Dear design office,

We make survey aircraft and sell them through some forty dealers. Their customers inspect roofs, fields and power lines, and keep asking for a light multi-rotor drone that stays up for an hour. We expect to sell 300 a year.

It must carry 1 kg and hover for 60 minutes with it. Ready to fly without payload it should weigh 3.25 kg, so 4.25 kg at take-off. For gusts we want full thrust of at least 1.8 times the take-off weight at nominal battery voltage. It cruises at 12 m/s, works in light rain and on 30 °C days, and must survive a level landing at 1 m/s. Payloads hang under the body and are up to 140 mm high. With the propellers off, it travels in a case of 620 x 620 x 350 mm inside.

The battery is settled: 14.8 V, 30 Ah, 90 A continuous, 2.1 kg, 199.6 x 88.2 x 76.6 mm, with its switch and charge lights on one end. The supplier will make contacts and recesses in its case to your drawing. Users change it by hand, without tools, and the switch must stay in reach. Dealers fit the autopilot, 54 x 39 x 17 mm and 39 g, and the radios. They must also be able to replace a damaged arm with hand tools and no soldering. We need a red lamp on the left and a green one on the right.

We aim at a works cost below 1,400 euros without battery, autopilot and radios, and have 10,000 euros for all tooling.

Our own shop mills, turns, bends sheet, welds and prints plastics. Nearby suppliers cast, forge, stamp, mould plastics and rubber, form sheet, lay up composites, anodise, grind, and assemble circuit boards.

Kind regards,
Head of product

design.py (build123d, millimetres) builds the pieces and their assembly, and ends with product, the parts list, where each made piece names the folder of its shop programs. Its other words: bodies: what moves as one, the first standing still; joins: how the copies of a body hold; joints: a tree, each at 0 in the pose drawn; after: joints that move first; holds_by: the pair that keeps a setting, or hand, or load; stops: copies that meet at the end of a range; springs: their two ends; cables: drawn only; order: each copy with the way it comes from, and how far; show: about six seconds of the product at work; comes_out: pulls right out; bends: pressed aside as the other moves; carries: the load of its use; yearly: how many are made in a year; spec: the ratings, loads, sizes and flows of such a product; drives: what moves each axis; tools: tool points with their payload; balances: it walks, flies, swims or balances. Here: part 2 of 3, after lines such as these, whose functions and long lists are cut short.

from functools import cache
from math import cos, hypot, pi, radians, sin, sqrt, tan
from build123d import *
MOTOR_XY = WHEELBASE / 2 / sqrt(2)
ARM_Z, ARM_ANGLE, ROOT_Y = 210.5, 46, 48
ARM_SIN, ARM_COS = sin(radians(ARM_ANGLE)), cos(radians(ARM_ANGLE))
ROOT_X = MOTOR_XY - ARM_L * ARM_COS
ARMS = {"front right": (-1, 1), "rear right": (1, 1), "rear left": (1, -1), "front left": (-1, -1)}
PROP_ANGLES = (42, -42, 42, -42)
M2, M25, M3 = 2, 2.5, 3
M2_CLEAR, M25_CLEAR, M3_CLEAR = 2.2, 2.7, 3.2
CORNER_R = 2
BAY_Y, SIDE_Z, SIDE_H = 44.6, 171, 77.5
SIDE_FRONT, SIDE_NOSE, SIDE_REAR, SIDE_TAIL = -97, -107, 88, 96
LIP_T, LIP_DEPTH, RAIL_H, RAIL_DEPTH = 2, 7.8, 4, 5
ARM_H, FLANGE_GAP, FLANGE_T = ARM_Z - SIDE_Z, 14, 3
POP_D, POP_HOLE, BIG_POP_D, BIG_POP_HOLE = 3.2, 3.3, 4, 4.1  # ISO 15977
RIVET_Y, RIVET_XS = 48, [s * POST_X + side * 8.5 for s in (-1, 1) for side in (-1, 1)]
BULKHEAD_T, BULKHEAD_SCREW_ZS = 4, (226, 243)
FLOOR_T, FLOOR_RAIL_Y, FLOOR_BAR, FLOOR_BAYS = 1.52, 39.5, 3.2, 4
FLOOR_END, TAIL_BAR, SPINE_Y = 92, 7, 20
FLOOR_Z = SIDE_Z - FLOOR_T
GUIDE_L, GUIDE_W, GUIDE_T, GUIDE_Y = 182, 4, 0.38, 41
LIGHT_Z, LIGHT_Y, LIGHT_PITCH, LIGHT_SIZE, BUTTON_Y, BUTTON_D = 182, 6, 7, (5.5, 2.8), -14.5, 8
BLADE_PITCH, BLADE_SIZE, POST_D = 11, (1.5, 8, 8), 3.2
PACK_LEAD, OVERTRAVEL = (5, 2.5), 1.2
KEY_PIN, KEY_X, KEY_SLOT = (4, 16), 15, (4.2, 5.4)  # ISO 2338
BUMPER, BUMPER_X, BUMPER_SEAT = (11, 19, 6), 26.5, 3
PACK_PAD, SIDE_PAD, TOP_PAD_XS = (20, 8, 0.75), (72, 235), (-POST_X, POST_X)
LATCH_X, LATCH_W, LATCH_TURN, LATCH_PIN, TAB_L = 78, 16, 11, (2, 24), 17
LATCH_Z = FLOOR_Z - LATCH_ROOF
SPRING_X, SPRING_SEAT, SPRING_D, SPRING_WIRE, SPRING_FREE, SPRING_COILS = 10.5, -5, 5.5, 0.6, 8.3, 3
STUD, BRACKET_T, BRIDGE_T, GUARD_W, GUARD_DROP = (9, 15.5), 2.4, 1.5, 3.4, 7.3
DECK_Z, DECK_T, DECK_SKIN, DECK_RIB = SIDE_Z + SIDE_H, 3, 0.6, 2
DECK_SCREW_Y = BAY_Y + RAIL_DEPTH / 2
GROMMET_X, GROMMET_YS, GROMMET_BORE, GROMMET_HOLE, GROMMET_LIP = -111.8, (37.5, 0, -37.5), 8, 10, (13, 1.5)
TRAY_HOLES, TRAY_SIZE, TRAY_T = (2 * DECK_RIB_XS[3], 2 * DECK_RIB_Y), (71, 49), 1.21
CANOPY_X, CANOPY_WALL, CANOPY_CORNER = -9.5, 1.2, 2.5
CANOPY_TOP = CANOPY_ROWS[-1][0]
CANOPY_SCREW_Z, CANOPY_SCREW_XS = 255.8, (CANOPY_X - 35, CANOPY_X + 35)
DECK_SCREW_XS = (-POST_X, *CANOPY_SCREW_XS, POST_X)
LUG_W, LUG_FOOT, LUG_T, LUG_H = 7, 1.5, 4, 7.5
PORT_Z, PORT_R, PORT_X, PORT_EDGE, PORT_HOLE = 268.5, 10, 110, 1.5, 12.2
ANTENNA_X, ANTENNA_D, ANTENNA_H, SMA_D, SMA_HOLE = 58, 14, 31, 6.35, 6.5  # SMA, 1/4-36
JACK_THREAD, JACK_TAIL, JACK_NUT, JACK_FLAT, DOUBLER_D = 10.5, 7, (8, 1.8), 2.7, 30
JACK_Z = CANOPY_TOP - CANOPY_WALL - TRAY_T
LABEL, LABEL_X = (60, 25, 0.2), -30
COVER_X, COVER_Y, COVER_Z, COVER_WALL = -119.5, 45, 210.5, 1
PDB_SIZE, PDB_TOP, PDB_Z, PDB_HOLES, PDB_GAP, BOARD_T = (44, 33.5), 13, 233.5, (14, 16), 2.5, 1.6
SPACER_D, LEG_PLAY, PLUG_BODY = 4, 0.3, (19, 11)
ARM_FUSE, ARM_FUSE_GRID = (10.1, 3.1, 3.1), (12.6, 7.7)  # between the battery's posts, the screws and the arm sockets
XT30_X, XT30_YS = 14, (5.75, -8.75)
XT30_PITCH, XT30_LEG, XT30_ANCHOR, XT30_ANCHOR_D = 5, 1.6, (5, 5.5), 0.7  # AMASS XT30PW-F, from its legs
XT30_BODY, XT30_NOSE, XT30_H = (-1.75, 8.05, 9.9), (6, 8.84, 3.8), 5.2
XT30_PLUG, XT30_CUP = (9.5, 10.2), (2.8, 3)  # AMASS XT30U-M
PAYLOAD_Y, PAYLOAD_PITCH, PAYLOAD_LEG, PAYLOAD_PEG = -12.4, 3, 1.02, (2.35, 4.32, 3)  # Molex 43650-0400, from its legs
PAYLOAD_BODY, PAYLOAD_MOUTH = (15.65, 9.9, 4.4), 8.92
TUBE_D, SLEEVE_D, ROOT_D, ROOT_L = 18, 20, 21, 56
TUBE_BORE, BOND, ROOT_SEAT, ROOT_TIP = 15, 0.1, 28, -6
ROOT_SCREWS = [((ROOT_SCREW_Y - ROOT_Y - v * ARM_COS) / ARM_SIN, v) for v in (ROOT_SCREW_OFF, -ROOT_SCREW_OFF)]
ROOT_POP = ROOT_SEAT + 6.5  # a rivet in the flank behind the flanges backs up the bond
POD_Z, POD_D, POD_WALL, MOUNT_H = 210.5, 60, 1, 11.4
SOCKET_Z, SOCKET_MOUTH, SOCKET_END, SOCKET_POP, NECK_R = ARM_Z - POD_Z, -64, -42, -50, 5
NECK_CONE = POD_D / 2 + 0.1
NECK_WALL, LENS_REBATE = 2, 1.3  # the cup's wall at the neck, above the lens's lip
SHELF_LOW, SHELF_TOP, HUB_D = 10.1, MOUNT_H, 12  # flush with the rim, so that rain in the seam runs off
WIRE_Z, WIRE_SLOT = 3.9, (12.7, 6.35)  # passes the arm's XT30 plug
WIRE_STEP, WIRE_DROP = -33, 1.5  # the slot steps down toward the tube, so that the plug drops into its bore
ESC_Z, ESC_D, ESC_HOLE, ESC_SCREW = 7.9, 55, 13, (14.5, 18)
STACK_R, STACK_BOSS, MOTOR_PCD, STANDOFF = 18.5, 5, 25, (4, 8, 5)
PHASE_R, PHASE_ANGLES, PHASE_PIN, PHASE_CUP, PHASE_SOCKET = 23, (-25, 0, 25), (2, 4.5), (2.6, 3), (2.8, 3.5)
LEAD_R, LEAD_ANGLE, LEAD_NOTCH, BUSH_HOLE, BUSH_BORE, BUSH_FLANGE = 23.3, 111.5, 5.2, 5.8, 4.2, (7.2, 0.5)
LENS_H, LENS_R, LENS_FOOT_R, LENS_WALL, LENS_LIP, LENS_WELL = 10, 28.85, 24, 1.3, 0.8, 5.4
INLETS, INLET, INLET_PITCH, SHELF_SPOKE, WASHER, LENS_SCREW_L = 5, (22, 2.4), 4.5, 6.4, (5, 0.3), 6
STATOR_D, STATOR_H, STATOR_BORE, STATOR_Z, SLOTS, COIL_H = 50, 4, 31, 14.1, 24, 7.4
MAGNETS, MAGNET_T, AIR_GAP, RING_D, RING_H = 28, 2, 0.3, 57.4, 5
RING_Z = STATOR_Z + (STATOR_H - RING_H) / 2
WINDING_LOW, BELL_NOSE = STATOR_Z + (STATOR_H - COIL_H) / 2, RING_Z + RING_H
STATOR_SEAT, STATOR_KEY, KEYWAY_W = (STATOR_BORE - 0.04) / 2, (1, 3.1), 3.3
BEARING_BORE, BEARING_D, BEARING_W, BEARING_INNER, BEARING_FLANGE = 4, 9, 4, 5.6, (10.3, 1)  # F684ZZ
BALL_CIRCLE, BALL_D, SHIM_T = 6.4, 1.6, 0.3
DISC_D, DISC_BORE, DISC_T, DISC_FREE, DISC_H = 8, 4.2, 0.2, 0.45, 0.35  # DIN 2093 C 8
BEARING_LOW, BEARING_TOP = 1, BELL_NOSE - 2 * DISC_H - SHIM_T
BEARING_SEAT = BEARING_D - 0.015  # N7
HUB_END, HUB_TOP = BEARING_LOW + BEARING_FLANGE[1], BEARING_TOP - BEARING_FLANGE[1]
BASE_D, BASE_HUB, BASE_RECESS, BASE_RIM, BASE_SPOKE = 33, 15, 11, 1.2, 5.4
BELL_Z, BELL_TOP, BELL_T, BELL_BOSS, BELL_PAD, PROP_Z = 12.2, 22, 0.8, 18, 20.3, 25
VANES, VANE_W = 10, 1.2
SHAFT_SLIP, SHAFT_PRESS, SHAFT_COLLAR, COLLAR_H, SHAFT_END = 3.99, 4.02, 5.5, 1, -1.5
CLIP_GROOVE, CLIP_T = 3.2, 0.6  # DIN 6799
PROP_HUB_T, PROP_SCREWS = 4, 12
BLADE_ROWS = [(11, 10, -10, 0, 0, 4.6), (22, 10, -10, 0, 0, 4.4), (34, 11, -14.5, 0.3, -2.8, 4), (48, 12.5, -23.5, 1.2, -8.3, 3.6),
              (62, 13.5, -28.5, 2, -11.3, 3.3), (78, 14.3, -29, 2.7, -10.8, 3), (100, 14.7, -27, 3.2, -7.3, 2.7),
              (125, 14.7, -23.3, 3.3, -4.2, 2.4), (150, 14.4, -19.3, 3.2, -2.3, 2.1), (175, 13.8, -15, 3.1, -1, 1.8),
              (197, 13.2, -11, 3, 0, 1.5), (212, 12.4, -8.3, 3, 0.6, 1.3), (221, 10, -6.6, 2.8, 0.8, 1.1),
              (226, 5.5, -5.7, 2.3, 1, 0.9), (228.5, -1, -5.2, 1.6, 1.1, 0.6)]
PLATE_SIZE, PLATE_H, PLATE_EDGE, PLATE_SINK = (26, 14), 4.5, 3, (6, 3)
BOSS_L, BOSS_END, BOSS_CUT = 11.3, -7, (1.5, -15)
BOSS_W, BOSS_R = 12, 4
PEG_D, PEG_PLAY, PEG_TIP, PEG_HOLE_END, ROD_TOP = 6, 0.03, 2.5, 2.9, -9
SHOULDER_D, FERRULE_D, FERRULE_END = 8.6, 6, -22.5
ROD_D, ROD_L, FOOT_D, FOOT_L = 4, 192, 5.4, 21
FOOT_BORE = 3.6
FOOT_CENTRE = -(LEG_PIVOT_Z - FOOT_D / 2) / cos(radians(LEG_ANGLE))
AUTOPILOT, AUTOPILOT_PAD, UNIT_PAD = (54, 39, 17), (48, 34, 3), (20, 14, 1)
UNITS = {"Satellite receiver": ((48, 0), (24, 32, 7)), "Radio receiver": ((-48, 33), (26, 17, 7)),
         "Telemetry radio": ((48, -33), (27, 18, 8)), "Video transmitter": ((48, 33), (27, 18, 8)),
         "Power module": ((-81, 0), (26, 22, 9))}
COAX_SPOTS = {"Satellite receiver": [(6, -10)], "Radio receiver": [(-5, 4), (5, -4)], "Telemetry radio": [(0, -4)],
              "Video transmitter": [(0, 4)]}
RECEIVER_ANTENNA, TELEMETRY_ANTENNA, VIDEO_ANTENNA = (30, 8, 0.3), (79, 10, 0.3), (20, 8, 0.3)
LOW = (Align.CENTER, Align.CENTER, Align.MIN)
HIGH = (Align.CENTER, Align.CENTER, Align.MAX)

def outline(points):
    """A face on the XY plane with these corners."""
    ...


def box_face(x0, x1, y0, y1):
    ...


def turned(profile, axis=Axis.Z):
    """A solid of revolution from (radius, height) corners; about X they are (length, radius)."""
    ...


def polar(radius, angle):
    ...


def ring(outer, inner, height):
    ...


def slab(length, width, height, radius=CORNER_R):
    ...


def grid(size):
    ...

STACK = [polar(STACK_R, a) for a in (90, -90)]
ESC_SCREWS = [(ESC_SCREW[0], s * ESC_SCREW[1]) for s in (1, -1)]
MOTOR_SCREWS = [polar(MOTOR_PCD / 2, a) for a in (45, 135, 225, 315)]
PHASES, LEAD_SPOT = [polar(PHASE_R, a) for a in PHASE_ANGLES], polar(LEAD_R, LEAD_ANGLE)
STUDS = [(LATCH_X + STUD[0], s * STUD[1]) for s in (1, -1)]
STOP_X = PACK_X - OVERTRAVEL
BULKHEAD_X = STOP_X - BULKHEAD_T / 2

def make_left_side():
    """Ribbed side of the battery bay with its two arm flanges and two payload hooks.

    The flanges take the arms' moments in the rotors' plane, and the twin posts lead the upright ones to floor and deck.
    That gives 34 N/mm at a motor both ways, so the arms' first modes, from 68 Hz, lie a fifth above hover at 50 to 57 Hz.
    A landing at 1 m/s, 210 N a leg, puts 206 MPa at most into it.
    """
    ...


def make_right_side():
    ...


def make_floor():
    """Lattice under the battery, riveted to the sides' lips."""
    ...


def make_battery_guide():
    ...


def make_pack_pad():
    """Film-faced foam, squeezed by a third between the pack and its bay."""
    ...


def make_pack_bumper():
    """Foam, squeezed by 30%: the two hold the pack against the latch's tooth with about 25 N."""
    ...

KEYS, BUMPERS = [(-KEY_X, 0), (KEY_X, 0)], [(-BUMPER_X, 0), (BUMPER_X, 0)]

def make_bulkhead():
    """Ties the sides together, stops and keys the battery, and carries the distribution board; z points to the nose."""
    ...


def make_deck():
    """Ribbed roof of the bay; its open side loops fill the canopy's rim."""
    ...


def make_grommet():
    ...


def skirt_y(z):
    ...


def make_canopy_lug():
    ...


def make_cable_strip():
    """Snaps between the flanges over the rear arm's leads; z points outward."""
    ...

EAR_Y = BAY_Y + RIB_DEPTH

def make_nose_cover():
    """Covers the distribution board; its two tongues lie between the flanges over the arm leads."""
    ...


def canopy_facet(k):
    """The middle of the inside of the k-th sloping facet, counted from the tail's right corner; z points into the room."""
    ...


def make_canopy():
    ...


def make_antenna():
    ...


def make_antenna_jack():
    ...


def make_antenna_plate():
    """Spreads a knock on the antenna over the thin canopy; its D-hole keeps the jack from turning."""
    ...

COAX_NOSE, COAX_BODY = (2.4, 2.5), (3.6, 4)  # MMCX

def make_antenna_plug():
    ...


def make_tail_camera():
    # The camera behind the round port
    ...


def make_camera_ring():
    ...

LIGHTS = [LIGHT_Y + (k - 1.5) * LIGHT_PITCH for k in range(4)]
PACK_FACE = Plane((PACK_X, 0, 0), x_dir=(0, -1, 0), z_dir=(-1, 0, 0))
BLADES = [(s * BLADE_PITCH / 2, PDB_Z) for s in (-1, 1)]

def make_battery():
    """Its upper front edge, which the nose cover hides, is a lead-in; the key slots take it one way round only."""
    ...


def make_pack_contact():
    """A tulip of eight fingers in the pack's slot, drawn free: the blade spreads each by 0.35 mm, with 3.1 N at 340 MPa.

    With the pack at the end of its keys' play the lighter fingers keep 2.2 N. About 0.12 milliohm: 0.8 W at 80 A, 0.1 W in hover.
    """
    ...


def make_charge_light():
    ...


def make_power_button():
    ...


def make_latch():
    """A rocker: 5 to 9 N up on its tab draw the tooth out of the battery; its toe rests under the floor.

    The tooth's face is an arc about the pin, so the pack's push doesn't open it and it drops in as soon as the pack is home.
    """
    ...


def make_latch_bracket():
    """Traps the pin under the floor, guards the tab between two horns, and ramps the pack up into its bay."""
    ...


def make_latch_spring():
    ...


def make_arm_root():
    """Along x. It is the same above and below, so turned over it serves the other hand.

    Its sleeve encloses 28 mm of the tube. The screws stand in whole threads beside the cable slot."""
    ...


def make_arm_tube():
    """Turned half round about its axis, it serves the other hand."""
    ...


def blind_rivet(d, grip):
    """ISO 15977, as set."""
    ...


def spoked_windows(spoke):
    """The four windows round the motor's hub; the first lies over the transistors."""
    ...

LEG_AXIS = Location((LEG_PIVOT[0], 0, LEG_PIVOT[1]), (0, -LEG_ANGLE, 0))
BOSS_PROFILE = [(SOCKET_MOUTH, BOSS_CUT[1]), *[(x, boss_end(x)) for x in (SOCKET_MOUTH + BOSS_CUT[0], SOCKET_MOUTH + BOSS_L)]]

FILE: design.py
def make_motor_mount():
    """The pod's lower half and the tube socket in one; the controller hangs under its shelf, whose windows pass the cooling air.

    The cup's wall thickens inward toward the neck, where the propeller bends it twice a turn in forward flight.
    """
    r, socket = POD_D / 2, Plane((SOCKET_MOUTH, 0, SOCKET_Z), x_dir=(0, 1, 0), z_dir=(1, 0, 0))
    drop, windows = SLEEVE_D, spoked_windows(SHELF_SPOKE)[1:]
    with BuildPart() as boss:
        extrude(Plane.XZ * outline([(SOCKET_MOUTH, SOCKET_Z), *BOSS_PROFILE, (SOCKET_MOUTH + BOSS_L, SOCKET_Z)]), BOSS_W / 2, both=True)
        fillet(boss.edges().filter_by(Axis.Z).group_by(Axis.X)[-1], BOSS_R)
    with BuildPart() as mount:
        Cylinder(r, POD_D)
        with Locations(socket):
            Cylinder(SLEEVE_D / 2, -SOCKET_MOUTH - 10, align=LOW)
        fillet([e for e in mount.edges() if e.geom_type not in (GeomType.LINE, GeomType.CIRCLE)], NECK_R)
        split(bisect_by=Plane.XY.offset(MOUNT_H), keep=Keep.BOTTOM)
        add(turned([(0, 0), (NECK_CONE, 0), (NECK_CONE + drop, -drop), (NECK_CONE + drop, -POD_D), (0, -POD_D)]), mode=Mode.SUBTRACT)
        add(boss.part)
        Cylinder(r - POD_WALL, LENS_REBATE, align=LOW, mode=Mode.SUBTRACT)
        with BuildSketch(Plane.XY.offset(LENS_REBATE)):
            Circle(r - POD_WALL)
            with Locations((NECK_WALL - POD_WALL, 0)):
                Circle(r - POD_WALL, mode=Mode.INTERSECT)
        extrude(amount=SHELF_LOW - LENS_REBATE, mode=Mode.SUBTRACT)
        with Locations(*[(x, y, ESC_Z) for x, y in STACK + ESC_SCREWS]):
            Cylinder(STACK_BOSS / 2, SHELF_LOW - ESC_Z, align=LOW)
            Hole(M2 / 2)
        Hole(HUB_D / 2)
        with Locations(*MOTOR_SCREWS):
            Hole(M3_CLEAR / 2)
        with Locations(LEAD_SPOT):
            Hole(BUSH_HOLE / 2)
        extrude(windows, MOUNT_H, dir=(0, 0, 1), mode=Mode.SUBTRACT)
        with Locations(socket):
            Cylinder((TUBE_D + BOND) / 2, SOCKET_END - SOCKET_MOUTH, align=LOW, mode=Mode.SUBTRACT)
            Cone((TUBE_D + BOND) / 2 + 0.3, (TUBE_D + BOND) / 2, 0.3, align=LOW, mode=Mode.SUBTRACT)
        with BuildSketch(socket), Locations((0, WIRE_Z - SOCKET_Z)):
            SlotOverall(*WIRE_SLOT)
        extrude(amount=-SOCKET_MOUTH - r + 3, mode=Mode.SUBTRACT)
        with BuildSketch(socket), Locations((0, WIRE_Z - WIRE_DROP / 2 - SOCKET_Z)):
            RectangleRounded(WIRE_SLOT[0], WIRE_SLOT[1] + WIRE_DROP, WIRE_SLOT[1] / 2)
        extrude(amount=WIRE_STEP - SOCKET_MOUTH, mode=Mode.SUBTRACT)
        with Locations(Location((SOCKET_POP, 0, SOCKET_Z), (90, 0, 0))):
            Hole(BIG_POP_HOLE / 2)
        with Locations(LEG_AXIS * Pos(0, 0, PEG_HOLE_END)):
            Cylinder(PEG_D / 2, PEG_HOLE_END - BOSS_END + 1, align=HIGH, mode=Mode.SUBTRACT)
        with Locations(LEG_AXIS * Pos(0, 0, BOSS_END)):
            Cone(PEG_D / 2 + 0.3, PEG_D / 2, 0.3, align=LOW, mode=Mode.SUBTRACT)
        with Locations(LEG_AXIS * Pos(0, -BOSS_W / 2, 0) * Rot(90, 0, 0)):
            Cylinder(M2_CLEAR / 2, BOSS_W / 2, align=HIGH, mode=Mode.SUBTRACT)
    return mount.part


PEG_R = (PEG_D - PEG_PLAY) / 2
PEG = [(PEG_R - 0.3, PEG_TIP), (PEG_R, PEG_TIP - 0.3), (PEG_R, BOSS_END + 0.25), (PEG_R + 0.25, BOSS_END), (SHOULDER_D / 2, BOSS_END)]
FERRULE = [(SHOULDER_D / 2, BOSS_END - 1), (FERRULE_D / 2 + 0.5, -14), (FERRULE_D / 2, FERRULE_END)]


def make_leg_socket():
    """Its peg stands in the mount's boss and takes the leg's bending; the cross screw keeps it in.

    A landing at 1 m/s on sliding feet gives 6.2 N m, 300 MPa in the peg. At 9.5 N m the rod breaks, with peg and boss still short of yield.
    """
    bore = (ROD_D + BOND) / 2
    with BuildPart() as socket:
        add(turned([(0, PEG_TIP), *PEG, *FERRULE, (bore + 0.3, FERRULE_END), (bore, FERRULE_END + 0.3), (bore, ROD_TOP), (0, ROD_TOP)]))
        with Locations(Rot(90, 0, 0)):
            Hole(M2 / 2)
    return socket.part


def make_leg_rod():
    with BuildPart() as rod:
        Cylinder(ROD_D / 2, ROD_L, align=HIGH)
        chamfer(rod.edges().filter_by(GeomType.CIRCLE), 0.3)
    return rod.part


def make_foot():
    with BuildPart() as foot:
        Cylinder(FOOT_D / 2, FOOT_L - FOOT_D / 2, align=LOW)
        Sphere(FOOT_D / 2)
        with Locations((0, 0, ROD_TOP - ROD_L - FOOT_CENTRE)):
            Cylinder(FOOT_BORE / 2, FOOT_L, align=LOW, mode=Mode.SUBTRACT)
    return foot.part


# ---------------------------------------------------------------- Motor
def make_motor_base():
    """Its hub runs down through shelf and controller, so the bearings stand 12.6 mm apart and the clip is reached from the lens."""
    bore, hub, top, seat = BEARING_SEAT / 2, HUB_D / 2 - 0.02, STATOR_Z + STATOR_H, STATOR_SEAT
    windows = spoked_windows(BASE_SPOKE)
    with BuildPart() as base:
        add(turned([(bore + 0.2, HUB_END), (hub - 0.3, HUB_END), (hub, HUB_END + 0.3), (hub, SHELF_TOP), (BASE_D / 2, SHELF_TOP),
                    (BASE_D / 2, STATOR_Z), (seat, STATOR_Z), (seat, top - 0.3), (seat - 0.3, top), (BASE_RECESS / 2, top),
                    (BASE_RECESS / 2, HUB_TOP), (bore + 0.2, HUB_TOP), (bore, HUB_TOP - 0.2), (bore, HUB_END + 0.2)]))
        extrude(windows, BELL_TOP, dir=(0, 0, 1), mode=Mode.SUBTRACT)
        with Locations((seat, 0, STATOR_Z)):
            Box(4 * BASE_RIM, KEYWAY_W, STATOR_H, align=LOW, mode=Mode.SUBTRACT)
        with Locations(*MOTOR_SCREWS):
            Hole(M3 / 2)
    return base.part


def make_bearing_outer_ring():
    """Its flange lies under z = 0."""
    with BuildPart() as outer:
        Cylinder(BEARING_D / 2, BEARING_W - BEARING_FLANGE[1], align=LOW)
        Cylinder(BEARING_FLANGE[0] / 2, BEARING_FLANGE[1], align=HIGH)
        Hole(BEARING_INNER / 2 + 0.15)
        with Locations((0, 0, BEARING_W / 2 - BEARING_FLANGE[1])):
            Torus(BALL_CIRCLE / 2, BALL_D / 2 + 0.02, mode=Mode.SUBTRACT)
    return outer.part


def make_bearing_inner_ring():
    with BuildPart() as inner:
        Cylinder(BEARING_INNER / 2, BEARING_W, align=LOW)
        with Locations((0, 0, BEARING_W / 2)):
            Torus(BALL_CIRCLE / 2, BALL_D / 2)
        Hole(BEARING_BORE / 2)
    return inner.part


YOKE_R, SHOE_R = STATOR_BORE / 2 + 2, STATOR_D / 2 - 0.9


def make_stator_core():
    with BuildPart() as core:
        with BuildSketch(Plane.XY.offset(STATOR_Z)):
            Circle(STATOR_D / 2)
            Circle(SHOE_R, mode=Mode.SUBTRACT)
            with PolarLocations(STATOR_D / 2, SLOTS, 180 / SLOTS):
                Rectangle(4, 1.4, mode=Mode.SUBTRACT)
            with PolarLocations((YOKE_R + SHOE_R) / 2, SLOTS):
                Rectangle(SHOE_R - YOKE_R + 0.6, 2)
            Circle(YOKE_R)
            Circle(STATOR_BORE / 2, mode=Mode.SUBTRACT)
            with Locations((STATOR_BORE / 2, 0)):
                Rectangle(2 * STATOR_KEY[0], STATOR_KEY[1])
        extrude(amount=STATOR_H)
    return core.part


def make_stator_winding():
    """A coil on every tooth, and the ring of connections between their lower ends."""
    mid = STATOR_Z + STATOR_H / 2
    with BuildPart() as coil:
        with BuildSketch(Plane.YZ.offset(YOKE_R + 0.4)):
            with Locations((0, mid)):
                RectangleRounded(4.3, COIL_H, 1.8)
                Rectangle(2, STATOR_H, mode=Mode.SUBTRACT)
        extrude(amount=SHOE_R - YOKE_R - 0.7)
    with BuildPart() as winding:
        with PolarLocations(0, SLOTS):
            add(coil.part)
        add(turned([(YOKE_R + 0.6, WINDING_LOW + 0.3), (YOKE_R + 2, WINDING_LOW + 0.3), (YOKE_R + 2, WINDING_LOW + 1.3), (YOKE_R + 0.6, WINDING_LOW + 1.3)]))
    return winding.part


def make_phase_pin():
    """The bullet plug on the end of one of the winding's three flexible leads; its sleeved solder cup lies under z = 0."""
    with BuildPart() as pin:
        Cylinder(PHASE_PIN[0] / 2, PHASE_PIN[1], align=LOW)
        chamfer(pin.edges().sort_by(Axis.Z)[-1], 0.5)
        Cylinder(PHASE_CUP[0] / 2, PHASE_CUP[1], align=HIGH)
    return pin.part


def make_phase_bush():
    """Grips the three phase leads in the shelf and keeps them off its edge."""
    with BuildPart() as bush:
        Cylinder(BUSH_FLANGE[0] / 2, BUSH_FLANGE[1], align=LOW)
        Cylinder(BUSH_HOLE / 2 + 0.1, SHELF_TOP - SHELF_LOW + 1, align=HIGH)
        Hole(BUSH_BORE / 2)
    return bush.part


def make_phase_socket():
    """Its shoulder lies on the controller's lower face, at z = 0, and its mouth points down."""
    bore, r, mouth = PHASE_PIN[0] / 2 - 0.005, PHASE_SOCKET[0] / 2, -PHASE_SOCKET[1]
    with BuildPart() as socket:
        add(turned([(bore, mouth + 0.2), (bore + 0.2, mouth), (r, mouth), (r, -0.5), (r + 0.4, -0.5), (r + 0.4, 0), (r, 0), (r, BOARD_T), (bore, BOARD_T)]))
    return socket.part


def make_magnet_ring():
    inner = STATOR_D / 2 + AIR_GAP
    with BuildPart() as rotor:
        with BuildSketch(Plane.XY.offset(RING_Z)):
            Circle(RING_D / 2)
            Circle(inner + MAGNET_T, mode=Mode.SUBTRACT)
            with PolarLocations(inner + MAGNET_T / 2 + 0.1, MAGNETS):
                Rectangle(MAGNET_T + 0.2, 4.4)
        extrude(amount=RING_H)
    return rotor.part


BELL_SEAT = (RING_D + 0.06) / 2
BELL_CUP = BELL_SEAT - 0.7
BELL_INSIDE = [(POD_D / 2 - 0.8, BELL_Z), (BELL_SEAT, BELL_Z + 0.5), (BELL_SEAT, BELL_NOSE), (BELL_CUP, BELL_NOSE), (BELL_CUP, BELL_PAD),
               (BEARING_INNER / 2, BELL_PAD), (BEARING_INNER / 2, BELL_NOSE)]


def make_bell():
    """Closed against rain; the vanes under its top are a radial fan.

    In hover they draw about 0.35 l/s in at the lens, round the controller and up through shelf and base, and drive it down between
    the coils and out at the seam. That takes nearly half of the motor's 22 W: on a 30 C day the shelf stays near 62 C, the winding near 72 C.
    """
    r = POD_D / 2
    with BuildPart() as bell:
        add(turned([*BELL_INSIDE, (BEARING_BORE / 2, BELL_NOSE), (BEARING_BORE / 2, PROP_Z - COLLAR_H), (SHAFT_COLLAR / 2 + 0.25, PROP_Z - COLLAR_H),
                    (SHAFT_COLLAR / 2 + 0.25, PROP_Z), (BELL_BOSS / 2, PROP_Z), (BELL_BOSS / 2, BELL_TOP), (r - 0.5, BELL_TOP),
                    (r, BELL_TOP - 0.5), (r, BELL_Z)]))
        with BuildSketch(Plane.XY.offset(BELL_PAD)) as passages:
            Circle(BELL_CUP - 0.2)
            Circle(BELL_BOSS / 2, mode=Mode.SUBTRACT)
            with PolarLocations(r / 2, VANES):
                Rectangle(r, VANE_W, mode=Mode.SUBTRACT)
            fillet(passages.vertices(), CORNER_R)
        extrude(amount=BELL_TOP - BELL_T - BELL_PAD, mode=Mode.SUBTRACT)
        with Locations((-PROP_SCREWS / 2, 0), (PROP_SCREWS / 2, 0)):
            Hole(M3 / 2)
    return bell.part


GROOVE_TOP = BEARING_LOW - SHIM_T
SHAFT_TOP, SHAFT_R = PROP_Z + PROP_HUB_T + 2, SHAFT_SLIP / 2


def make_shaft():
    """It slips through the bearings; the collar takes the thrust from the bell, and the upper end centres the propeller."""
    pilot, collar = BEARING_BORE / 2 - 0.02, PROP_Z - COLLAR_H
    with BuildPart() as shaft:
        add(turned([(0, SHAFT_END), (SHAFT_R - 0.3, SHAFT_END), (SHAFT_R, SHAFT_END + 0.3), (SHAFT_R, GROOVE_TOP - CLIP_T - 0.05),
                    (CLIP_GROOVE / 2, GROOVE_TOP - CLIP_T - 0.05), (CLIP_GROOVE / 2, GROOVE_TOP), (SHAFT_R, GROOVE_TOP),
                    (SHAFT_R, BELL_NOSE + 0.3), (SHAFT_PRESS / 2, BELL_NOSE + 0.6), (SHAFT_PRESS / 2, collar), (SHAFT_COLLAR / 2, collar),
                    (SHAFT_COLLAR / 2, PROP_Z - 0.1), (pilot, PROP_Z - 0.1), (pilot, SHAFT_TOP - 0.3), (pilot - 0.3, SHAFT_TOP), (0, SHAFT_TOP)]))
    return shaft.part


def make_disc_spring():
    """As fitted, 0.1 under its free height; its bore's edge lies on z = 0. Two, rim to rim, preload the bearings with 30 N.

    The shaft washers are chosen in steps of 0.05, which leaves 25 to 33 N. A push on the hub lays the pair flat after 0.3 mm,
    at 42 N and within what it springs back from, and so stops the bell 0.5 over the mount.
    """
    with BuildPart() as disc:
        add(turned([(DISC_BORE / 2, 0), (DISC_D / 2, DISC_H - DISC_T), (DISC_D / 2, DISC_H), (DISC_BORE / 2, DISC_T)]))
    return disc.part


def make_e_clip():
    with BuildPart() as clip:
        with BuildSketch():
            Circle(3.5)
            Circle(CLIP_GROOVE / 2, mode=Mode.SUBTRACT)
            Polygon((0, -1.35), (4, -2), (4, 2), (0, 1.35), align=None, mode=Mode.SUBTRACT)
        extrude(amount=CLIP_T)
    return clip.part


def blade_section(radius, lead, trail, lead_z, trail_z, thick, hand):
    """A full section at the hub that becomes a cambered aerofoil further out."""
    foil = min(max((abs(radius) - 22) / 30, 0), 1)
    side = hand if radius > 0 else -hand
    skins = []
    for skin in (1, -1):
        points = []
        for k in range(11):
            s = (1 - cos(pi * k / 10)) / 2
            full = max(4 * s * (1 - s), 0)
            half = thick / 2 * full ** (0.22 + 0.33 * foil) * (1 + foil * (0.45 - s) * 0.9)
            camber = 0.035 * foil * (lead - trail) * full
            points.append((radius, side * (lead + (trail - lead) * s), lead_z + (trail_z - lead_z) * s + camber + skin * half))
        skins.append(Edge.make_spline(points[::side * skin], parameters=list(range(11))))
    return Wire(skins)


def propeller(hand):
    """hand 1 turns anticlockwise seen from above."""
    rows = [(-r[0], *r[1:]) for r in reversed(BLADE_ROWS)] + BLADE_ROWS
    blades = Solid.make_loft([blade_section(*row, hand) for row in rows])
    with BuildPart() as prop:
        add(Pos(0, 0, PROP_HUB_T / 2) * blades)
        with Locations((0, 0, PROP_HUB_T + 1), (0, 0, -1)):
            Box(PLATE_SIZE[0] + 4, 30, 2, mode=Mode.SUBTRACT)
        Hole(BEARING_BORE / 2)
        with Locations((-PROP_SCREWS / 2, 0), (PROP_SCREWS / 2, 0)):
            Hole(M3_CLEAR / 2)
    return prop.part


def make_hub_plate():
    with BuildPart() as plate:
        with BuildSketch():
            SlotOverall(*PLATE_SIZE)
        extrude(amount=PLATE_H)
        fillet(plate.edges().group_by(Axis.Z)[-1], PLATE_EDGE)
        Hole(BEARING_BORE / 2 + 0.05)
        with Locations((-PROP_SCREWS / 2, 0, PLATE_H), (PROP_SCREWS / 2, 0, PLATE_H)):
            CounterBoreHole(M3_CLEAR / 2, PLATE_SINK[0] / 2, PLATE_SINK[1])
    return plate.part

# ---------------------------------------------------------------- Inside the pod
def make_esc_board():
    """Speed controller and navigation lamp; its parts face down, toward the lens. The phase leads pass the notch in its rim."""
    with BuildPart() as board:
        with BuildSketch():
            Circle(ESC_D / 2)
            Circle(ESC_HOLE / 2, mode=Mode.SUBTRACT)
            with Locations(*STACK, *ESC_SCREWS):
                Circle(M2_CLEAR / 2, mode=Mode.SUBTRACT)
            with Locations(*PHASES):
                Circle((PHASE_SOCKET[0] + LEG_PLAY) / 2, mode=Mode.SUBTRACT)
            with Locations(polar(ESC_D / 2, -LEAD_ANGLE)):
                SlotCenterToCenter(ESC_D - 2 * LEAD_R, LEAD_NOTCH, rotation=-LEAD_ANGLE, mode=Mode.SUBTRACT)
        extrude(amount=BOARD_T)
    return board.part


def make_standoff():
    flats, length, thread_l = STANDOFF
    with BuildPart() as standoff:
        with BuildSketch():
            RegularPolygon(flats / 2, 6, major_radius=False)
        extrude(amount=-length)
        Cylinder(M2 / 2, thread_l, align=LOW)
        with Locations((0, 0, -length)):
            Cylinder(M2 / 2, thread_l, align=LOW, mode=Mode.SUBTRACT)
    return standoff.part


GAP_PAD, GAP_PAD_X = (6, 29, 2.5), 15


def make_gap_pad():
    """Soft filler behind the transistors, squeezed by 12% between the controller's two screws: 4 K/W to the shelf."""
    return slab(*GAP_PAD)


LENS_SEAT, LENS_SEAT_T = ESC_Z - BOARD_T - STANDOFF[1], 2


def lens_body(wall=0.0):
    """The lens's outside, or with a wall the room inside it."""
    shift = wall * hypot(LENS_H, LENS_R - LENS_FOOT_R) / LENS_H
    lean = (LENS_R - LENS_FOOT_R) / LENS_H
    top = LENS_LIP + wall
    with BuildPart() as body:
        add(turned([(0, wall - LENS_H), (LENS_FOOT_R - shift + wall * lean, wall - LENS_H), (LENS_R - shift, 0), (LENS_R - shift, top), (0, top)]))
        fillet(body.edges().filter_by(GeomType.CIRCLE).sort_by(Axis.Z)[0], 3 - wall)
    return body.part


def lens_inlets():
    with BuildSketch(Plane.XY.offset(-LENS_H)) as inlets, GridLocations(INLET_PITCH, 0, INLETS, 1):
        SlotOverall(*INLET, rotation=90)
    return inlets.sketch


def make_lens():
    """The slots in its underside let the cooling air in and water out."""
    outside, room, inlets = lens_body(), lens_body(LENS_WALL), lens_inlets()
    depth = LENS_SEAT + LENS_H
    with BuildPart() as lens:
        add(outside)
        add(room, mode=Mode.SUBTRACT)
        with Locations(*[(x, y, 0.5 - LENS_H) for x, y in STACK]):
            Cone(LENS_WELL / 2 + 1.3, LENS_WELL / 2 + 1.1, depth - 0.5, align=LOW)
        with Locations(*[(x, y, -LENS_H) for x, y in STACK]):
            Cone(LENS_WELL / 2 + 0.15, LENS_WELL / 2, depth - LENS_SEAT_T, align=LOW, mode=Mode.SUBTRACT)
            Hole(M2_CLEAR / 2 + 0.1)
        extrude(inlets, LENS_WALL, mode=Mode.SUBTRACT)
    return lens.part


# ---------------------------------------------------------------- Power board and avionics
XT30_LEGS = [(0, s * XT30_PITCH / 2) for s in (-1, 1)]  # plus, minus
XT30_ANCHORS = [(XT30_ANCHOR[0], s * XT30_ANCHOR[1]) for s in (-1, 1)]
XT30_SPOTS = [Location((-sy * XT30_X, XT30_YS[sx > 0], 0), (0, 0, 90 + 90 * sy)) for sx, sy in ARMS.values()]
PAYLOAD_LEGS = [((1.5 - k) * PAYLOAD_PITCH, 0) for k in range(4)]  # plus, minus, two signals
PAYLOAD_PEGS = [(s * PAYLOAD_PEG[0], -PAYLOAD_PEG[1]) for s in (-1, 1)]


def make_power_board():
    with BuildPart() as board:
        with BuildSketch():
            with Locations((0, PDB_TOP - PDB_SIZE[1] / 2)):
                RectangleRounded(*PDB_SIZE, 2)
            with Locations(*grid(PDB_HOLES)):
                Circle(M2_CLEAR / 2, mode=Mode.SUBTRACT)
            with GridLocations(BLADE_PITCH, 0, 2, 1):
                Circle((POST_D + LEG_PLAY) / 2, mode=Mode.SUBTRACT)
            for spots, leg in ((XT30_LEGS, XT30_LEG), (XT30_ANCHORS, XT30_ANCHOR_D)):
                with Locations(*XT30_SPOTS), Locations(*spots):
                    Circle((leg + LEG_PLAY) / 2, mode=Mode.SUBTRACT)
            for spots, d in ((PAYLOAD_LEGS, PAYLOAD_LEG), (PAYLOAD_PEGS, PAYLOAD_PEG[2])):
                with Locations((0, PAYLOAD_Y)), Locations(*spots):
                    Circle(d / 2, mode=Mode.SUBTRACT)
        extrude(amount=BOARD_T)
    return board.part


def make_battery_plug():
    """The plug's body, which the bulkhead's window holds."""
    with BuildPart() as plug:
        with BuildSketch():
            RectangleRounded(*PLUG_BODY, CORNER_R)
            with GridLocations(BLADE_PITCH, 0, 2, 1):
                Rectangle(*BLADE_SIZE[:2], mode=Mode.SUBTRACT)
        extrude(amount=0.2 - PDB_GAP - BULKHEAD_T)
    return plug.part


def make_plug_blade():
    with BuildPart() as blade:
        Box(*BLADE_SIZE[:2], PDB_GAP + BULKHEAD_T + OVERTRAVEL + BLADE_SIZE[2], align=HIGH)
        Cylinder(POST_D / 2, BOARD_T + 1, align=LOW)
        chamfer(blade.edges().group_by(Axis.Z)[0], 0.5)
    return blade.part


XT30_MOUTH = Plane((XT30_BODY[1], 0, XT30_H / 2), x_dir=(0, 1, 0), z_dir=(1, 0, 0))
XT30_END = XT30_BODY[1] + XT30_PLUG[0] + XT30_CUP[1]


def xt30_key(grip=0.0):
    """The keyed section of the socket's nose: square on the plus side, round on the minus side."""
    w, h = XT30_NOSE[1] / 2 - grip, XT30_NOSE[2] / 2 - grip
    face = box_face(-w, w, -h, h)
    return XT30_MOUTH * face.fillet_2d(h - 0.1, face.vertices().group_by(Axis.X)[-1])


def make_arm_socket():
    back, front, width = XT30_BODY
    with BuildPart() as socket:
        extrude(box_face(back, front, -width / 2, width / 2), XT30_H)
        extrude(box_face(XT30_ANCHOR[0] - 1, XT30_ANCHOR[0] + 1, -XT30_ANCHOR[1] - 0.4, XT30_ANCHOR[1] + 0.4), 1)
        extrude(xt30_key(), XT30_NOSE[0], dir=(1, 0, 0))
        for spots, leg in ((XT30_LEGS, XT30_LEG), (XT30_ANCHORS, XT30_ANCHOR_D)):
            with Locations(*spots):
                Cylinder(leg / 2, BOARD_T + 0.8, align=HIGH)
    return socket.part


def make_arm_plug():
    with BuildPart() as plug:
        with BuildSketch(XT30_MOUTH):
            RectangleRounded(XT30_PLUG[1], XT30_H, 0.8)
        extrude(amount=XT30_PLUG[0])
        extrude(xt30_key(0.02), XT30_NOSE[0] + 0.2, dir=(1, 0, 0), mode=Mode.SUBTRACT)
        with Locations(XT30_MOUTH.offset(XT30_PLUG[0])), GridLocations(XT30_PITCH, 0, 2, 1):
            Cylinder(XT30_CUP[0] / 2, XT30_CUP[1], align=LOW)
    return plug.part


def make_payload_socket():
    """Its mouth points to -y; the ramp on its top takes the plug's latch."""
    width, depth, height = PAYLOAD_BODY
    with BuildPart() as socket:
        extrude(box_face(-width / 2, width / 2, -PAYLOAD_MOUTH, depth - PAYLOAD_MOUTH), height)
        extrude(Plane.YZ * outline([(-PAYLOAD_MOUTH, height), (2 - PAYLOAD_MOUTH, height), (2 - PAYLOAD_MOUTH, height + 1.2)]), 0.7, both=True)
        with Locations(*[(x, -PAYLOAD_MOUTH, height / 2) for x, _ in PAYLOAD_LEGS]):
            Box(2.5, 14, 2.5, mode=Mode.SUBTRACT)
        for spots, d in ((PAYLOAD_LEGS, PAYLOAD_LEG), (PAYLOAD_PEGS, PAYLOAD_PEG[2])):
            with Locations(*spots):
                Cylinder((d - LEG_PLAY) / 2, BOARD_T + 1.4, align=HIGH)
    return socket.part


def make_autopilot_tray():
    with BuildPart() as tray:
        with BuildSketch():
            RectangleRounded(*TRAY_SIZE, 3.5)
            with GridLocations(TRAY_SIZE[0] / 2 - 5, TRAY_SIZE[1] / 2 - 3, 2, 2):
                RectangleRounded(TRAY_SIZE[0] / 2 - 12, TRAY_SIZE[1] / 2 - 9, 3, mode=Mode.SUBTRACT)
            with Locations(*grid(TRAY_HOLES)):
                Circle(M2_CLEAR / 2, mode=Mode.SUBTRACT)
        extrude(amount=TRAY_T)
    return tray.part


def make_autopilot_pad():
    return slab(*AUTOPILOT_PAD)


def make_unit_pad():
    return slab(*UNIT_PAD)


# Length, width and height of JST GH with four ways, and of JST PA with six and with two
PLUGS = {"Signal plug": (5.7, 6.25, 4.15), "Supply plug": (8, 14, 4.5), "Module plug": (8, 6, 4.5)}
JST_PITCH, JST_DROP = 8.5, 3


def make_plug(kind):
    length, width, height = PLUGS[kind]
    with BuildPart() as plug:
        Box(length, width + 0.04, height, align=(Align.MIN, Align.CENTER, Align.CENTER))
        chamfer(plug.edges().filter_by(Axis.X).group_by(Axis.Z)[-1], 0.5)
    return plug.part


def cased_unit(name):
    """A bought electronic unit with keyed sockets in its ends."""
    size = unit_place(name)[1]
    with BuildPart() as unit:
        with BuildSketch():
            RectangleRounded(size[0], size[1], 2)
        extrude(amount=size[2])
        chamfer(unit.edges().group_by(Axis.Z)[-1], 0.6)
        for key in (key for key, where in PORTS.items() if where[0] == name):
            with Locations(socket_in_unit(key)):
                Box(*PLUGS[plug_kind(key)], align=(Align.MIN, Align.CENTER, Align.CENTER), mode=Mode.SUBTRACT)
        for spot in COAX_SPOTS.get(name, ()):
            with Locations((*spot, size[2])):
                Hole(COAX_NOSE[0] / 2, COAX_NOSE[1] + 0.2)
    return unit.part


# ---------------------------------------------------------------- Screws, nuts and pins
def screw(d, length, head_d, head_h, key, domed=False):
    with BuildPart() as part:
        top = [(head_d / 2, 0.15 * head_h), (0.45 * head_d, 0.45 * head_h), (0.34 * head_d, 0.8 * head_h), (0.22 * head_d, head_h)] if domed \
            else [(head_d / 2, 0.9 * head_h), (head_d / 2 - 0.1 * head_h, head_h)]
        add(turned([(0, -length), (0.38 * d, -length), (d / 2, 0.12 * d - length), (d / 2, 0), (head_d / 2, 0), *top, (0, head_h)]))
        with BuildSketch(Plane.XY.offset(head_h)):
            RegularPolygon(key / 2, 6, major_radius=False)
        extrude(amount=-0.55 * head_h, mode=Mode.SUBTRACT)
    return part.part


def cap_screw(d, length):
    return screw(d, length, *{M2: (3.8, 2, 1.5), M3: (5.5, 3, 2.5)}[d])


def button_screw(d, length):
    return screw(d, length, *{M25: (4.7, 1.4, 1.5), M3: (5.7, 1.65, 2)}[d], domed=True)


def make_lens_screw():
    with BuildPart() as captive:
        with Locations((0, 0, WASHER[1])):
            add(cap_screw(M2, LENS_SCREW_L))
        Cylinder(WASHER[0] / 2, WASHER[1], align=LOW)
    return captive.part


def nut(d, flats, height):
    with BuildPart() as part:
        with BuildSketch():
            RegularPolygon(flats / 2, 6, major_radius=False)
        extrude(amount=height)
        Hole(d / 2)
    return part.part


def make_latch_stud():
    # Self-clinching: its head, which sinks flush into the sheet, is left off
    with BuildPart() as stud:
        Cylinder(M25 / 2, 6, align=LOW)
        chamfer(stud.edges().sort_by(Axis.Z)[-1], 0.3)
    return stud.part


def dowel(d, length):
    with BuildPart() as pin:
        Cylinder(d / 2, length, align=LOW)
        chamfer(pin.edges().filter_by(GeomType.CIRCLE), 0.1 * d)
    return pin.part


# ---------------------------------------------------------------- Places
WAYS = [Vector(sx * ARM_COS, sy * ARM_SIN, 0) for sx, sy in ARMS.values()]
ROOTS = [Plane((sx * ROOT_X, sy * ROOT_Y, ARM_Z), x_dir=way, z_dir=(0, 0, sx * sy)).location for (sx, sy), way in zip(ARMS.values(), WAYS)]
PODS = [Plane((sx * MOTOR_XY, sy * MOTOR_XY, POD_Z), x_dir=way, z_dir=(0, 0, 1)).location for (sx, sy), way in zip(ARMS.values(), WAYS)]
ROTORS = [Location((sx * MOTOR_XY, sy * MOTOR_XY, POD_Z), (0, 0, angle)) for (sx, sy), angle in zip(ARMS.values(), PROP_ANGLES)]
LEGS = [pod * LEG_AXIS for pod in PODS]
NOSE = Plane((STOP_X, 0, PDB_Z), x_dir=(0, -1, 0), z_dir=(-1, 0, 0)).location
PDB = NOSE * Pos(0, 0, BULKHEAD_T + PDB_GAP)
SOCKETS = [PDB * Pos(0, 0, BOARD_T) * spot for spot in XT30_SPOTS]
LATCH = Pos(LATCH_X, 0, LATCH_Z)
DOWN = Rot(180, 0, 0)
DECK_TOP = DECK_Z + DECK_T
AUTOPILOT_Z = DECK_TOP + TRAY_T + AUTOPILOT_PAD[2]
UNIT_Z = DECK_Z + DECK_SKIN + UNIT_PAD[2]
COAX_SOCKETS = [(name, Pos(*UNITS[name][0], UNIT_Z) * Pos(*spot, UNITS[name][1][2])) for name, spots in COAX_SPOTS.items() for spot in spots]
# The radios' antennas stick inside the canopy where it overhangs the cage: the receiver's two at 60 degrees to each other
RECEIVER_FACETS, TELEMETRY_FACET, VIDEO_FACET = (canopy_facet(6), canopy_facet(8)), canopy_facet(11), canopy_facet(3)


# Each socket's unit, the end of it, the place across that end and the row from the top
PORTS = {**{name: ("Autopilot", -1, sy * (1 - sx / 2), 1) for name, (sx, sy) in ARMS.items()}, "power": ("Autopilot", -1, -1, 0),
         "payload": ("Autopilot", -1, 0.5, 0), "radio": ("Autopilot", -1, 1.5, 0), "satellite": ("Autopilot", 1, 0.5, 0),
         "telemetry": ("Autopilot", 1, -0.5, 0), "video": ("Autopilot", 1, 1.5, 0), "module in": ("Power module", -1, 0, 0),
         "module out": ("Power module", 1, 0, 0), "radio out": ("Radio receiver", -1, 0, 0), "satellite out": ("Satellite receiver", 1, 0, 0),
         "telemetry out": ("Telemetry radio", 1, 0, 0), "video supply": ("Video transmitter", 1, 0, 0), "camera": ("Video transmitter", -1, 0, 0)}


def plug_kind(key):
    return {"power": "Supply plug", "module out": "Supply plug", "module in": "Module plug"}.get(key, "Signal plug")


PLUGGED = {kind: [key for key in PORTS if plug_kind(key) == kind] for kind in PLUGS}


def unit_place(name):
    """Where a unit stands, and its size."""
    return (Pos(*UNITS[name][0], UNIT_Z), UNITS[name][1]) if name in UNITS else (Pos(0, 0, AUTOPILOT_Z), AUTOPILOT)


def socket_in_unit(key):
    """The bottom of a socket; x points out of it."""
    name, end, slot, row = PORTS[key]
    size = unit_place(name)[1]
    return Location((end * (size[0] - PLUGS[plug_kind(key)][0]) / 2, slot * JST_PITCH, size[2] - JST_DROP * (2 * row + 1)), (0, 0, 90 - 90 * end))


def port(key):
    return unit_place(PORTS[key][0])[0] * socket_in_unit(key)


def sideways(x, y, z):
    """A place whose z points out of the body's side."""
    return Location((x, y, z), (-90 if y > 0 else 90, 0, 0))


PACK_PADS = [sideways(SIDE_PAD[0], s * BAY_Y, SIDE_PAD[1]) for s in (1, -1)] + [Pos(x, 0, DECK_Z) for x in TOP_PAD_XS]

if __name__ == "__main__":
    guide, lug, strip, light = make_battery_guide(), make_canopy_lug(), make_cable_strip(), make_charge_light()
    root, tube, mount = make_arm_root(), make_arm_tube(), make_motor_mount()
    root_pop, mount_pop = blind_rivet(POP_D, (ROOT_D - TUBE_BORE) / 2 + 0.3), blind_rivet(BIG_POP_D, (SLEEVE_D - TUBE_BORE) / 2 + 0.5)
    leg_socket, rod, foot = make_leg_socket(), make_leg_rod(), make_foot()
    base, core, winding, magnets = make_motor_base(), make_stator_core(), make_stator_winding(), make_magnet_ring()
    bell, shaft, disc, clip = make_bell(), make_shaft(), make_disc_spring(), make_e_clip()
    outer_ring, inner_ring = make_bearing_outer_ring(), make_bearing_inner_ring()
    shim, plate, ccw, cw = ring(BEARING_INNER, BEARING_BORE + 0.1, SHIM_T), make_hub_plate(), propeller(1), propeller(-1)
    phase_pin, phase_bush, phase_socket = make_phase_pin(), make_phase_bush(), make_phase_socket()
    esc, gap_pad, standoff, lens, lens_screw = make_esc_board(), make_gap_pad(), make_standoff(), make_lens(), make_lens_screw()
    pack_pad, bumper, key_pin, contact, plug_blade = make_pack_pad(), make_pack_bumper(), dowel(*KEY_PIN), make_pack_contact(), make_plug_blade()
    board_spacer, coax_plug, receiver_antenna = ring(SPACER_D, M2_CLEAR, PDB_GAP), make_antenna_plug(), slab(*RECEIVER_ANTENNA)
    arm_socket, arm_plug, unit_pad, rivet = make_arm_socket(), make_arm_plug(), make_unit_pad(), blind_rivet(POP_D, FLOOR_T + LIP_T)
    m2x4, m2x5, m2x6, m2x8, m3x8 = cap_screw(M2, 4), cap_screw(M2, 5), cap_screw(M2, 6), cap_screw(M2, 8), cap_screw(M3, 8)
    canopy_screw, motor_screw, prop_screw = button_screw(M25, 5), button_screw(M3, 6), button_screw(M3, 10)
    units, plugs = {name: unit_place(name)[0] * cased_unit(name) for name in ("Autopilot", *UNITS)}, {kind: make_plug(kind) for kind in PLUGS}
    grommet, stud, latch_nut, arm_fuse, both = make_grommet(), make_latch_stud(), nut(M25, 5, 2), slab(*ARM_FUSE, 0.3), (1, -1)
    assembly = Compound(children=[
        Pos(0, 0, FLOOR_Z) * make_floor(),  # Floor-1
        sideways(0, -BAY_Y, SIDE_Z) * make_left_side(),  # Left side-1
        Location((0, BAY_Y, SIDE_Z), (90, 0, 0)) * make_right_side(),  # Right side-1
        *[Pos(x, s * RIVET_Y, FLOOR_Z) * DOWN * rivet for s in both for x in RIVET_XS],  # Floor rivet
        *[Pos((SIDE_FRONT + FLOOR_END) / 2, s * GUIDE_Y, SIDE_Z) * guide for s in both],  # Battery guide
        *[at * DOWN * pack_pad for at in PACK_PADS],  # Pack pad
        NOSE * make_bulkhead(),  # Bulkhead-1
        *[NOSE * Pos(x, y, BULKHEAD_T - KEY_PIN[1]) * key_pin for x, y in KEYS],  # Key pin
        *[NOSE * Pos(x, y, BUMPER_SEAT) * DOWN * bumper for x, y in BUMPERS],  # Pack bumper
        *[sideways(BULKHEAD_X, s * EAR_Y, BULKHEAD_SCREW_ZS[1]) * m2x8 for s in both],  # Bulkhead screw
        Pos(0, 0, 0) * make_nose_cover(),  # Nose cover-1
        *[sideways(BULKHEAD_X, s * (EAR_Y + COVER_WALL), BULKHEAD_SCREW_ZS[0]) * m2x8 for s in both],  # Cover screw
        *[sideways(0, s * BAY_Y, ARM_Z) * strip for s in both],  # Cable strip
        Pos(0, 0, DECK_Z) * make_deck(),  # Deck-1
        *[Pos(GROMMET_X, y, DECK_Z) * grommet for y in GROMMET_YS],  # Grommet
        *[Pos(x, s * DECK_SCREW_Y, DECK_TOP) * m2x6 for s in both for x in DECK_SCREW_XS if x not in CANOPY_SCREW_XS],  # Deck screw
        *[Location((x, s * DECK_SCREW_Y, DECK_TOP), (0, 0, 90 - 90 * s)) * lug for s in both for x in CANOPY_SCREW_XS],  # Canopy lug
        *[Pos(x, s * DECK_SCREW_Y, DECK_TOP + LUG_FOOT) * m2x8 for s in both for x in CANOPY_SCREW_XS],  # Lug screw
        Pos(0, 0, 0) * make_canopy(),  # Canopy-1
        *[sideways(x, s * skirt_y(CANOPY_SCREW_Z - 2), CANOPY_SCREW_Z) * canopy_screw for s in both for x in CANOPY_SCREW_XS],  # Canopy screw
        Pos(ANTENNA_X, 0, JACK_Z) * make_antenna_plate(),  # Antenna plate-1
        Pos(ANTENNA_X, 0, JACK_Z) * make_antenna_jack(),  # Antenna jack-1
        Pos(ANTENNA_X, 0, CANOPY_TOP) * nut(SMA_D, *JACK_NUT),  # Antenna nut-1
        Pos(ANTENNA_X, 0, CANOPY_TOP) * make_antenna(),  # Antenna-1
        *[at * receiver_antenna for at in RECEIVER_FACETS],  # Receiver antenna
        TELEMETRY_FACET * slab(*TELEMETRY_ANTENNA),  # Telemetry antenna-1
        VIDEO_FACET * slab(*VIDEO_ANTENNA),  # Video antenna-1
        Pos(LABEL_X, 0, CANOPY_TOP) * slab(*LABEL),  # Warning label-1
        Location((PORT_X - CANOPY_WALL, 0, PORT_Z), (0, 90, 0)) * make_tail_camera(),  # Tail camera-1
        Location((PORT_X, 0, PORT_Z), (0, 90, 0)) * make_camera_ring(),  # Camera ring-1
        Pos(0, 0, 0) * make_battery(),  # Battery-1
        *[PACK_FACE.location * Pos(-y, LIGHT_Z) * light for y in LIGHTS],  # Charge light
        PACK_FACE.location * Pos(-BUTTON_Y, LIGHT_Z) * make_power_button(),  # Power button-1
        *[PACK_FACE.location * Pos(x, y) * contact for x, y in BLADES],  # Pack contact
        LATCH * make_latch_bracket(),  # Latch bracket-1
        LATCH * make_latch(),  # Latch-1
        LATCH * Location((0, LATCH_PIN[1] / 2, 0), (90, 0, 0)) * dowel(*LATCH_PIN),  # Latch pin-1
        LATCH * Pos(SPRING_X, 0, SPRING_SEAT) * make_latch_spring(),  # Latch spring-1
        *[Pos(x, y, SIDE_Z) * DOWN * stud for x, y in STUDS],  # Latch stud
        *[Pos(x, y, FLOOR_Z - BRACKET_T) * DOWN * latch_nut for x, y in STUDS],  # Latch nut
        PDB * make_power_board(),  # Power board-1
        PDB * make_battery_plug(),  # Battery plug-1
        *[PDB * Pos(x, 0) * plug_blade for x, _ in BLADES],  # Plug blade
        *[PDB * Pos(x, y, -PDB_GAP) * board_spacer for x, y in grid(PDB_HOLES)],  # Board spacer
        *[PDB * Pos(x, y, BOARD_T) * m2x8 for x, y in grid(PDB_HOLES)],  # Board screw
        *[at * arm_socket for at in SOCKETS],  # Arm socket
        *[at * arm_plug for at in SOCKETS],  # Arm plug
        *[PDB * Pos(x, y, BOARD_T) * arm_fuse for x, y in grid(ARM_FUSE_GRID)],  # Arm fuse
        PDB * Pos(0, PAYLOAD_Y, BOARD_T) * make_payload_socket(),  # Payload socket-1
        Pos(0, 0, DECK_TOP) * make_autopilot_tray(),  # Autopilot tray-1
        *[Pos(x, y, DECK_TOP + TRAY_T) * m2x4 for x, y in grid(TRAY_HOLES)],  # Tray screw
        Pos(0, 0, DECK_TOP + TRAY_T) * make_autopilot_pad(),  # Autopilot pad-1
        units["Autopilot"],  # Autopilot-1
        *[Pos(*at, DECK_Z + DECK_SKIN) * unit_pad for at, _ in UNITS.values()],  # Unit pad
        units["Satellite receiver"],  # Satellite receiver-1
        units["Radio receiver"],  # Radio receiver-1
        units["Telemetry radio"],  # Telemetry radio-1
        units["Video transmitter"],  # Video transmitter-1
        units["Power module"],  # Power module-1
        *[at * coax_plug for _, at in COAX_SOCKETS],  # Antenna plug
        *[port(key) * plugs["Signal plug"] for key in PLUGGED["Signal plug"]],  # Signal plug
        *[port(key) * plugs["Supply plug"] for key in PLUGGED["Supply plug"]],  # Supply plug
        *[port(key) * plugs["Module plug"] for key in PLUGGED["Module plug"]],  # Module plug
        *[at * root for at in ROOTS],  # Arm root
        *[at * Rot(turn, 0, 0) * Pos(u, v if turn == 0 else -v, FLANGE_GAP / 2 + FLANGE_T) * m3x8 for at in ROOTS for turn in (0, 180) for u, v in ROOT_SCREWS],  # Root screw
        *[at * Pos(ROOT_SEAT, 0, 0) * tube for at in ROOTS],  # Arm tube
        *[at * sideways(ROOT_POP, -ROOT_D / 2, 0) * root_pop for at in ROOTS],  # Root rivet
        *[at * mount for at in PODS],  # Motor mount
        *[at * sideways(SOCKET_POP, s * SLEEVE_D / 2, SOCKET_Z) * mount_pop for at in PODS for s in both],  # Mount rivet
        *[at * leg_socket for at in LEGS],  # Leg socket
        *[at * sideways(0, -BOSS_W / 2, 0) * m2x8 for at in LEGS],  # Leg screw
        *[at * Pos(0, 0, ROD_TOP) * rod for at in LEGS],  # Leg rod
        *[at * Pos(0, 0, FOOT_CENTRE) * foot for at in LEGS],  # Foot
        *[at * base for at in PODS],  # Motor base
        *[at * Pos(x, y, SHELF_LOW) * DOWN * motor_screw for at in PODS for x, y in MOTOR_SCREWS],  # Motor screw
        *[at * core for at in PODS],  # Stator core
        *[at * winding for at in PODS],  # Stator winding
        *[at * Pos(x, y, ESC_Z - BOARD_T - PHASE_SOCKET[1]) * phase_pin for at in PODS for x, y in PHASES],  # Phase pin
        *[at * Pos(*LEAD_SPOT, SHELF_TOP) * phase_bush for at in PODS],  # Phase bush
        *[at * end * outer_ring for at in PODS for end in (Pos(0, 0, HUB_END), Pos(0, 0, HUB_TOP) * DOWN)],  # Bearing outer ring
        *[at * Pos(0, 0, z) * inner_ring for at in PODS for z in (BEARING_LOW, BEARING_TOP - BEARING_W)],  # Bearing inner ring

        *[at * end * disc for at in ROTORS for end in (Pos(0, 0, BEARING_TOP + SHIM_T), Pos(0, 0, BELL_NOSE) * DOWN)],  # Disc spring
        *[at * bell for at in ROTORS],  # Bell
        *[at * magnets for at in ROTORS],  # Magnet ring
        *[at * shaft for at in ROTORS],  # Shaft
        *[at * Pos(0, 0, z) * shim for at in ROTORS for z in (GROOVE_TOP, BEARING_TOP)],  # Shaft washer
        *[at * Pos(0, 0, GROOVE_TOP - CLIP_T) * clip for at in ROTORS],  # Shaft clip
        *[at * Pos(0, 0, PROP_Z) * ccw for at in ROTORS[0::2]],  # Propeller CCW
        *[at * Pos(0, 0, PROP_Z) * cw for at in ROTORS[1::2]],  # Propeller CW
        *[at * Pos(0, 0, PROP_Z + PROP_HUB_T) * plate for at in ROTORS],  # Hub plate
        *[at * Pos(s * PROP_SCREWS / 2, 0, PROP_Z + PROP_HUB_T + PLATE_H - PLATE_SINK[1]) * prop_screw for at in ROTORS for s in both],  # Propeller screw
        *[at * Pos(GAP_PAD_X, 0, ESC_Z) * gap_pad for at in PODS],  # Gap pad
        *[at * Pos(0, 0, ESC_Z) * DOWN * esc for at in PODS],  # Speed controller
        *[at * Pos(x, y, ESC_Z - BOARD_T) * phase_socket for at in PODS for x, y in PHASES],  # Phase socket
        *[at * Pos(x, y, ESC_Z - BOARD_T) * DOWN * m2x5 for at in PODS for x, y in ESC_SCREWS],  # Controller screw
        *[at * Pos(x, y, ESC_Z - BOARD_T) * standoff for at in PODS for x, y in STACK],  # Lens standoff
        *[at * lens for at in PODS[:2]],  # Green lens
        *[at * lens for at in PODS[2:]],  # Red lens
        *[at * Pos(x, y, LENS_SEAT - LENS_SEAT_T) * DOWN * lens_screw for at in PODS for x, y in STACK],  # Lens screw
    ])


# ---------------------------------------------------------------- Cables
POWER_WIRE, SIGNAL_WIRE, THIN_WIRE = 1.9, 1.5, 1.1  # PTFE: 16 AWG, twisted pair, 22 AWG or coaxial
PHASE_WIRE = POWER_WIRE  # fine-stranded, 1.3 mm2: 7.5 A rms in hover and 16 A at full throttle
SUPPLY_LEAD = 3.3  # six wires of 22 AWG
LOOP_Z, COIL_R, COIL_TURNS, COIL_SPAN = 279.7, 5, 3, (-78, -184)
X, Y, Z = Vector(1, 0, 0), Vector(0, 1, 0), Vector(0, 0, 1)


def on(place, point, way):
    """A point and a direction of a placed piece, in the product's frame."""
    at = (place * Pos(point)).position
    return at, (place * Pos(Vector(point) + Vector(way))).position - at


def cable(d, colour, *stops):
    return {"d": d, "finish": f"{colour} plastic",
            "through": [["frame", [round(v, 2) for v in Vector(at)], [round(v, 3) for v in Vector(way).normalized()]] for at, way in stops]}


def leaving(name):
    return on(port(name), (PLUGS[plug_kind(name)][0], 0, 0), X)


def entering(name):
    at, way = leaving(name)
    return at, -way


# Each lead's lane up the nose's right corner, by the arm's end of the body and the lead's level
RISERS = {(1, -1): [((-107.5, 44.3, 212.6), (-1, -0.05, -0.05)), ((-114.5, 41.3, 218.4), (-0.05, -0.55, 0.85))],
          (1, 0): [((-107, 44.4, 214.3), (-1, -0.05, -0.05)), ((-112.7, 40.1, 215.5), (-0.5, -0.85, 0.15)), ((-117, 36.9, 221.7), (-0.1, 0.05, 1))],
          (1, 1): [((-107.2, 44.2, 216.5), (-0.95, -0.2, 0.15)), ((-113.1, 42.6, 223), (-0.2, -0.4, 0.9))],
          (-1, -1): [((-107.3, 46.4, 212.7), -X), ((-115.5, 44.1, 220), (0, -0.15, 1)), ((-114.6, 41.9, 229.8), (0.1, -0.05, 1))],
          (-1, 0): [((-107.3, 46.8, 214.4), (-1, 0, 0.1)), ((-114.1, 45.7, 221.5), (0.05, -0.05, 1)), ((-116.2, 44.4, 229.8), (-0.25, -0.25, 0.95))],
          (-1, 1): [((-107, 46.6, 216.3), (-1, 0, 0.05)), ((-112.6, 46.1, 223.3), (0.1, -0.1, 1)), ((-112.8, 43.1, 235.3), (-0.15, -0.15, 1))]}


def slack_coil(k, pole):
    """A loose coil in the tube; its 35 mm of slack let the controller drop out of the pod and swing aside."""
    quarters = 4 * COIL_TURNS - list(ARMS.values())[k][1]
    step = (COIL_SPAN[1] - COIL_SPAN[0]) / quarters
    angles = [90 * (1 + pole + n) for n in range(quarters + 1)]
    return [on(PODS[k], (COIL_SPAN[0] + n * step, *polar(COIL_R, a)), (step, *polar(COIL_R * pi / 2, a + 90))) for n, a in enumerate(angles)]
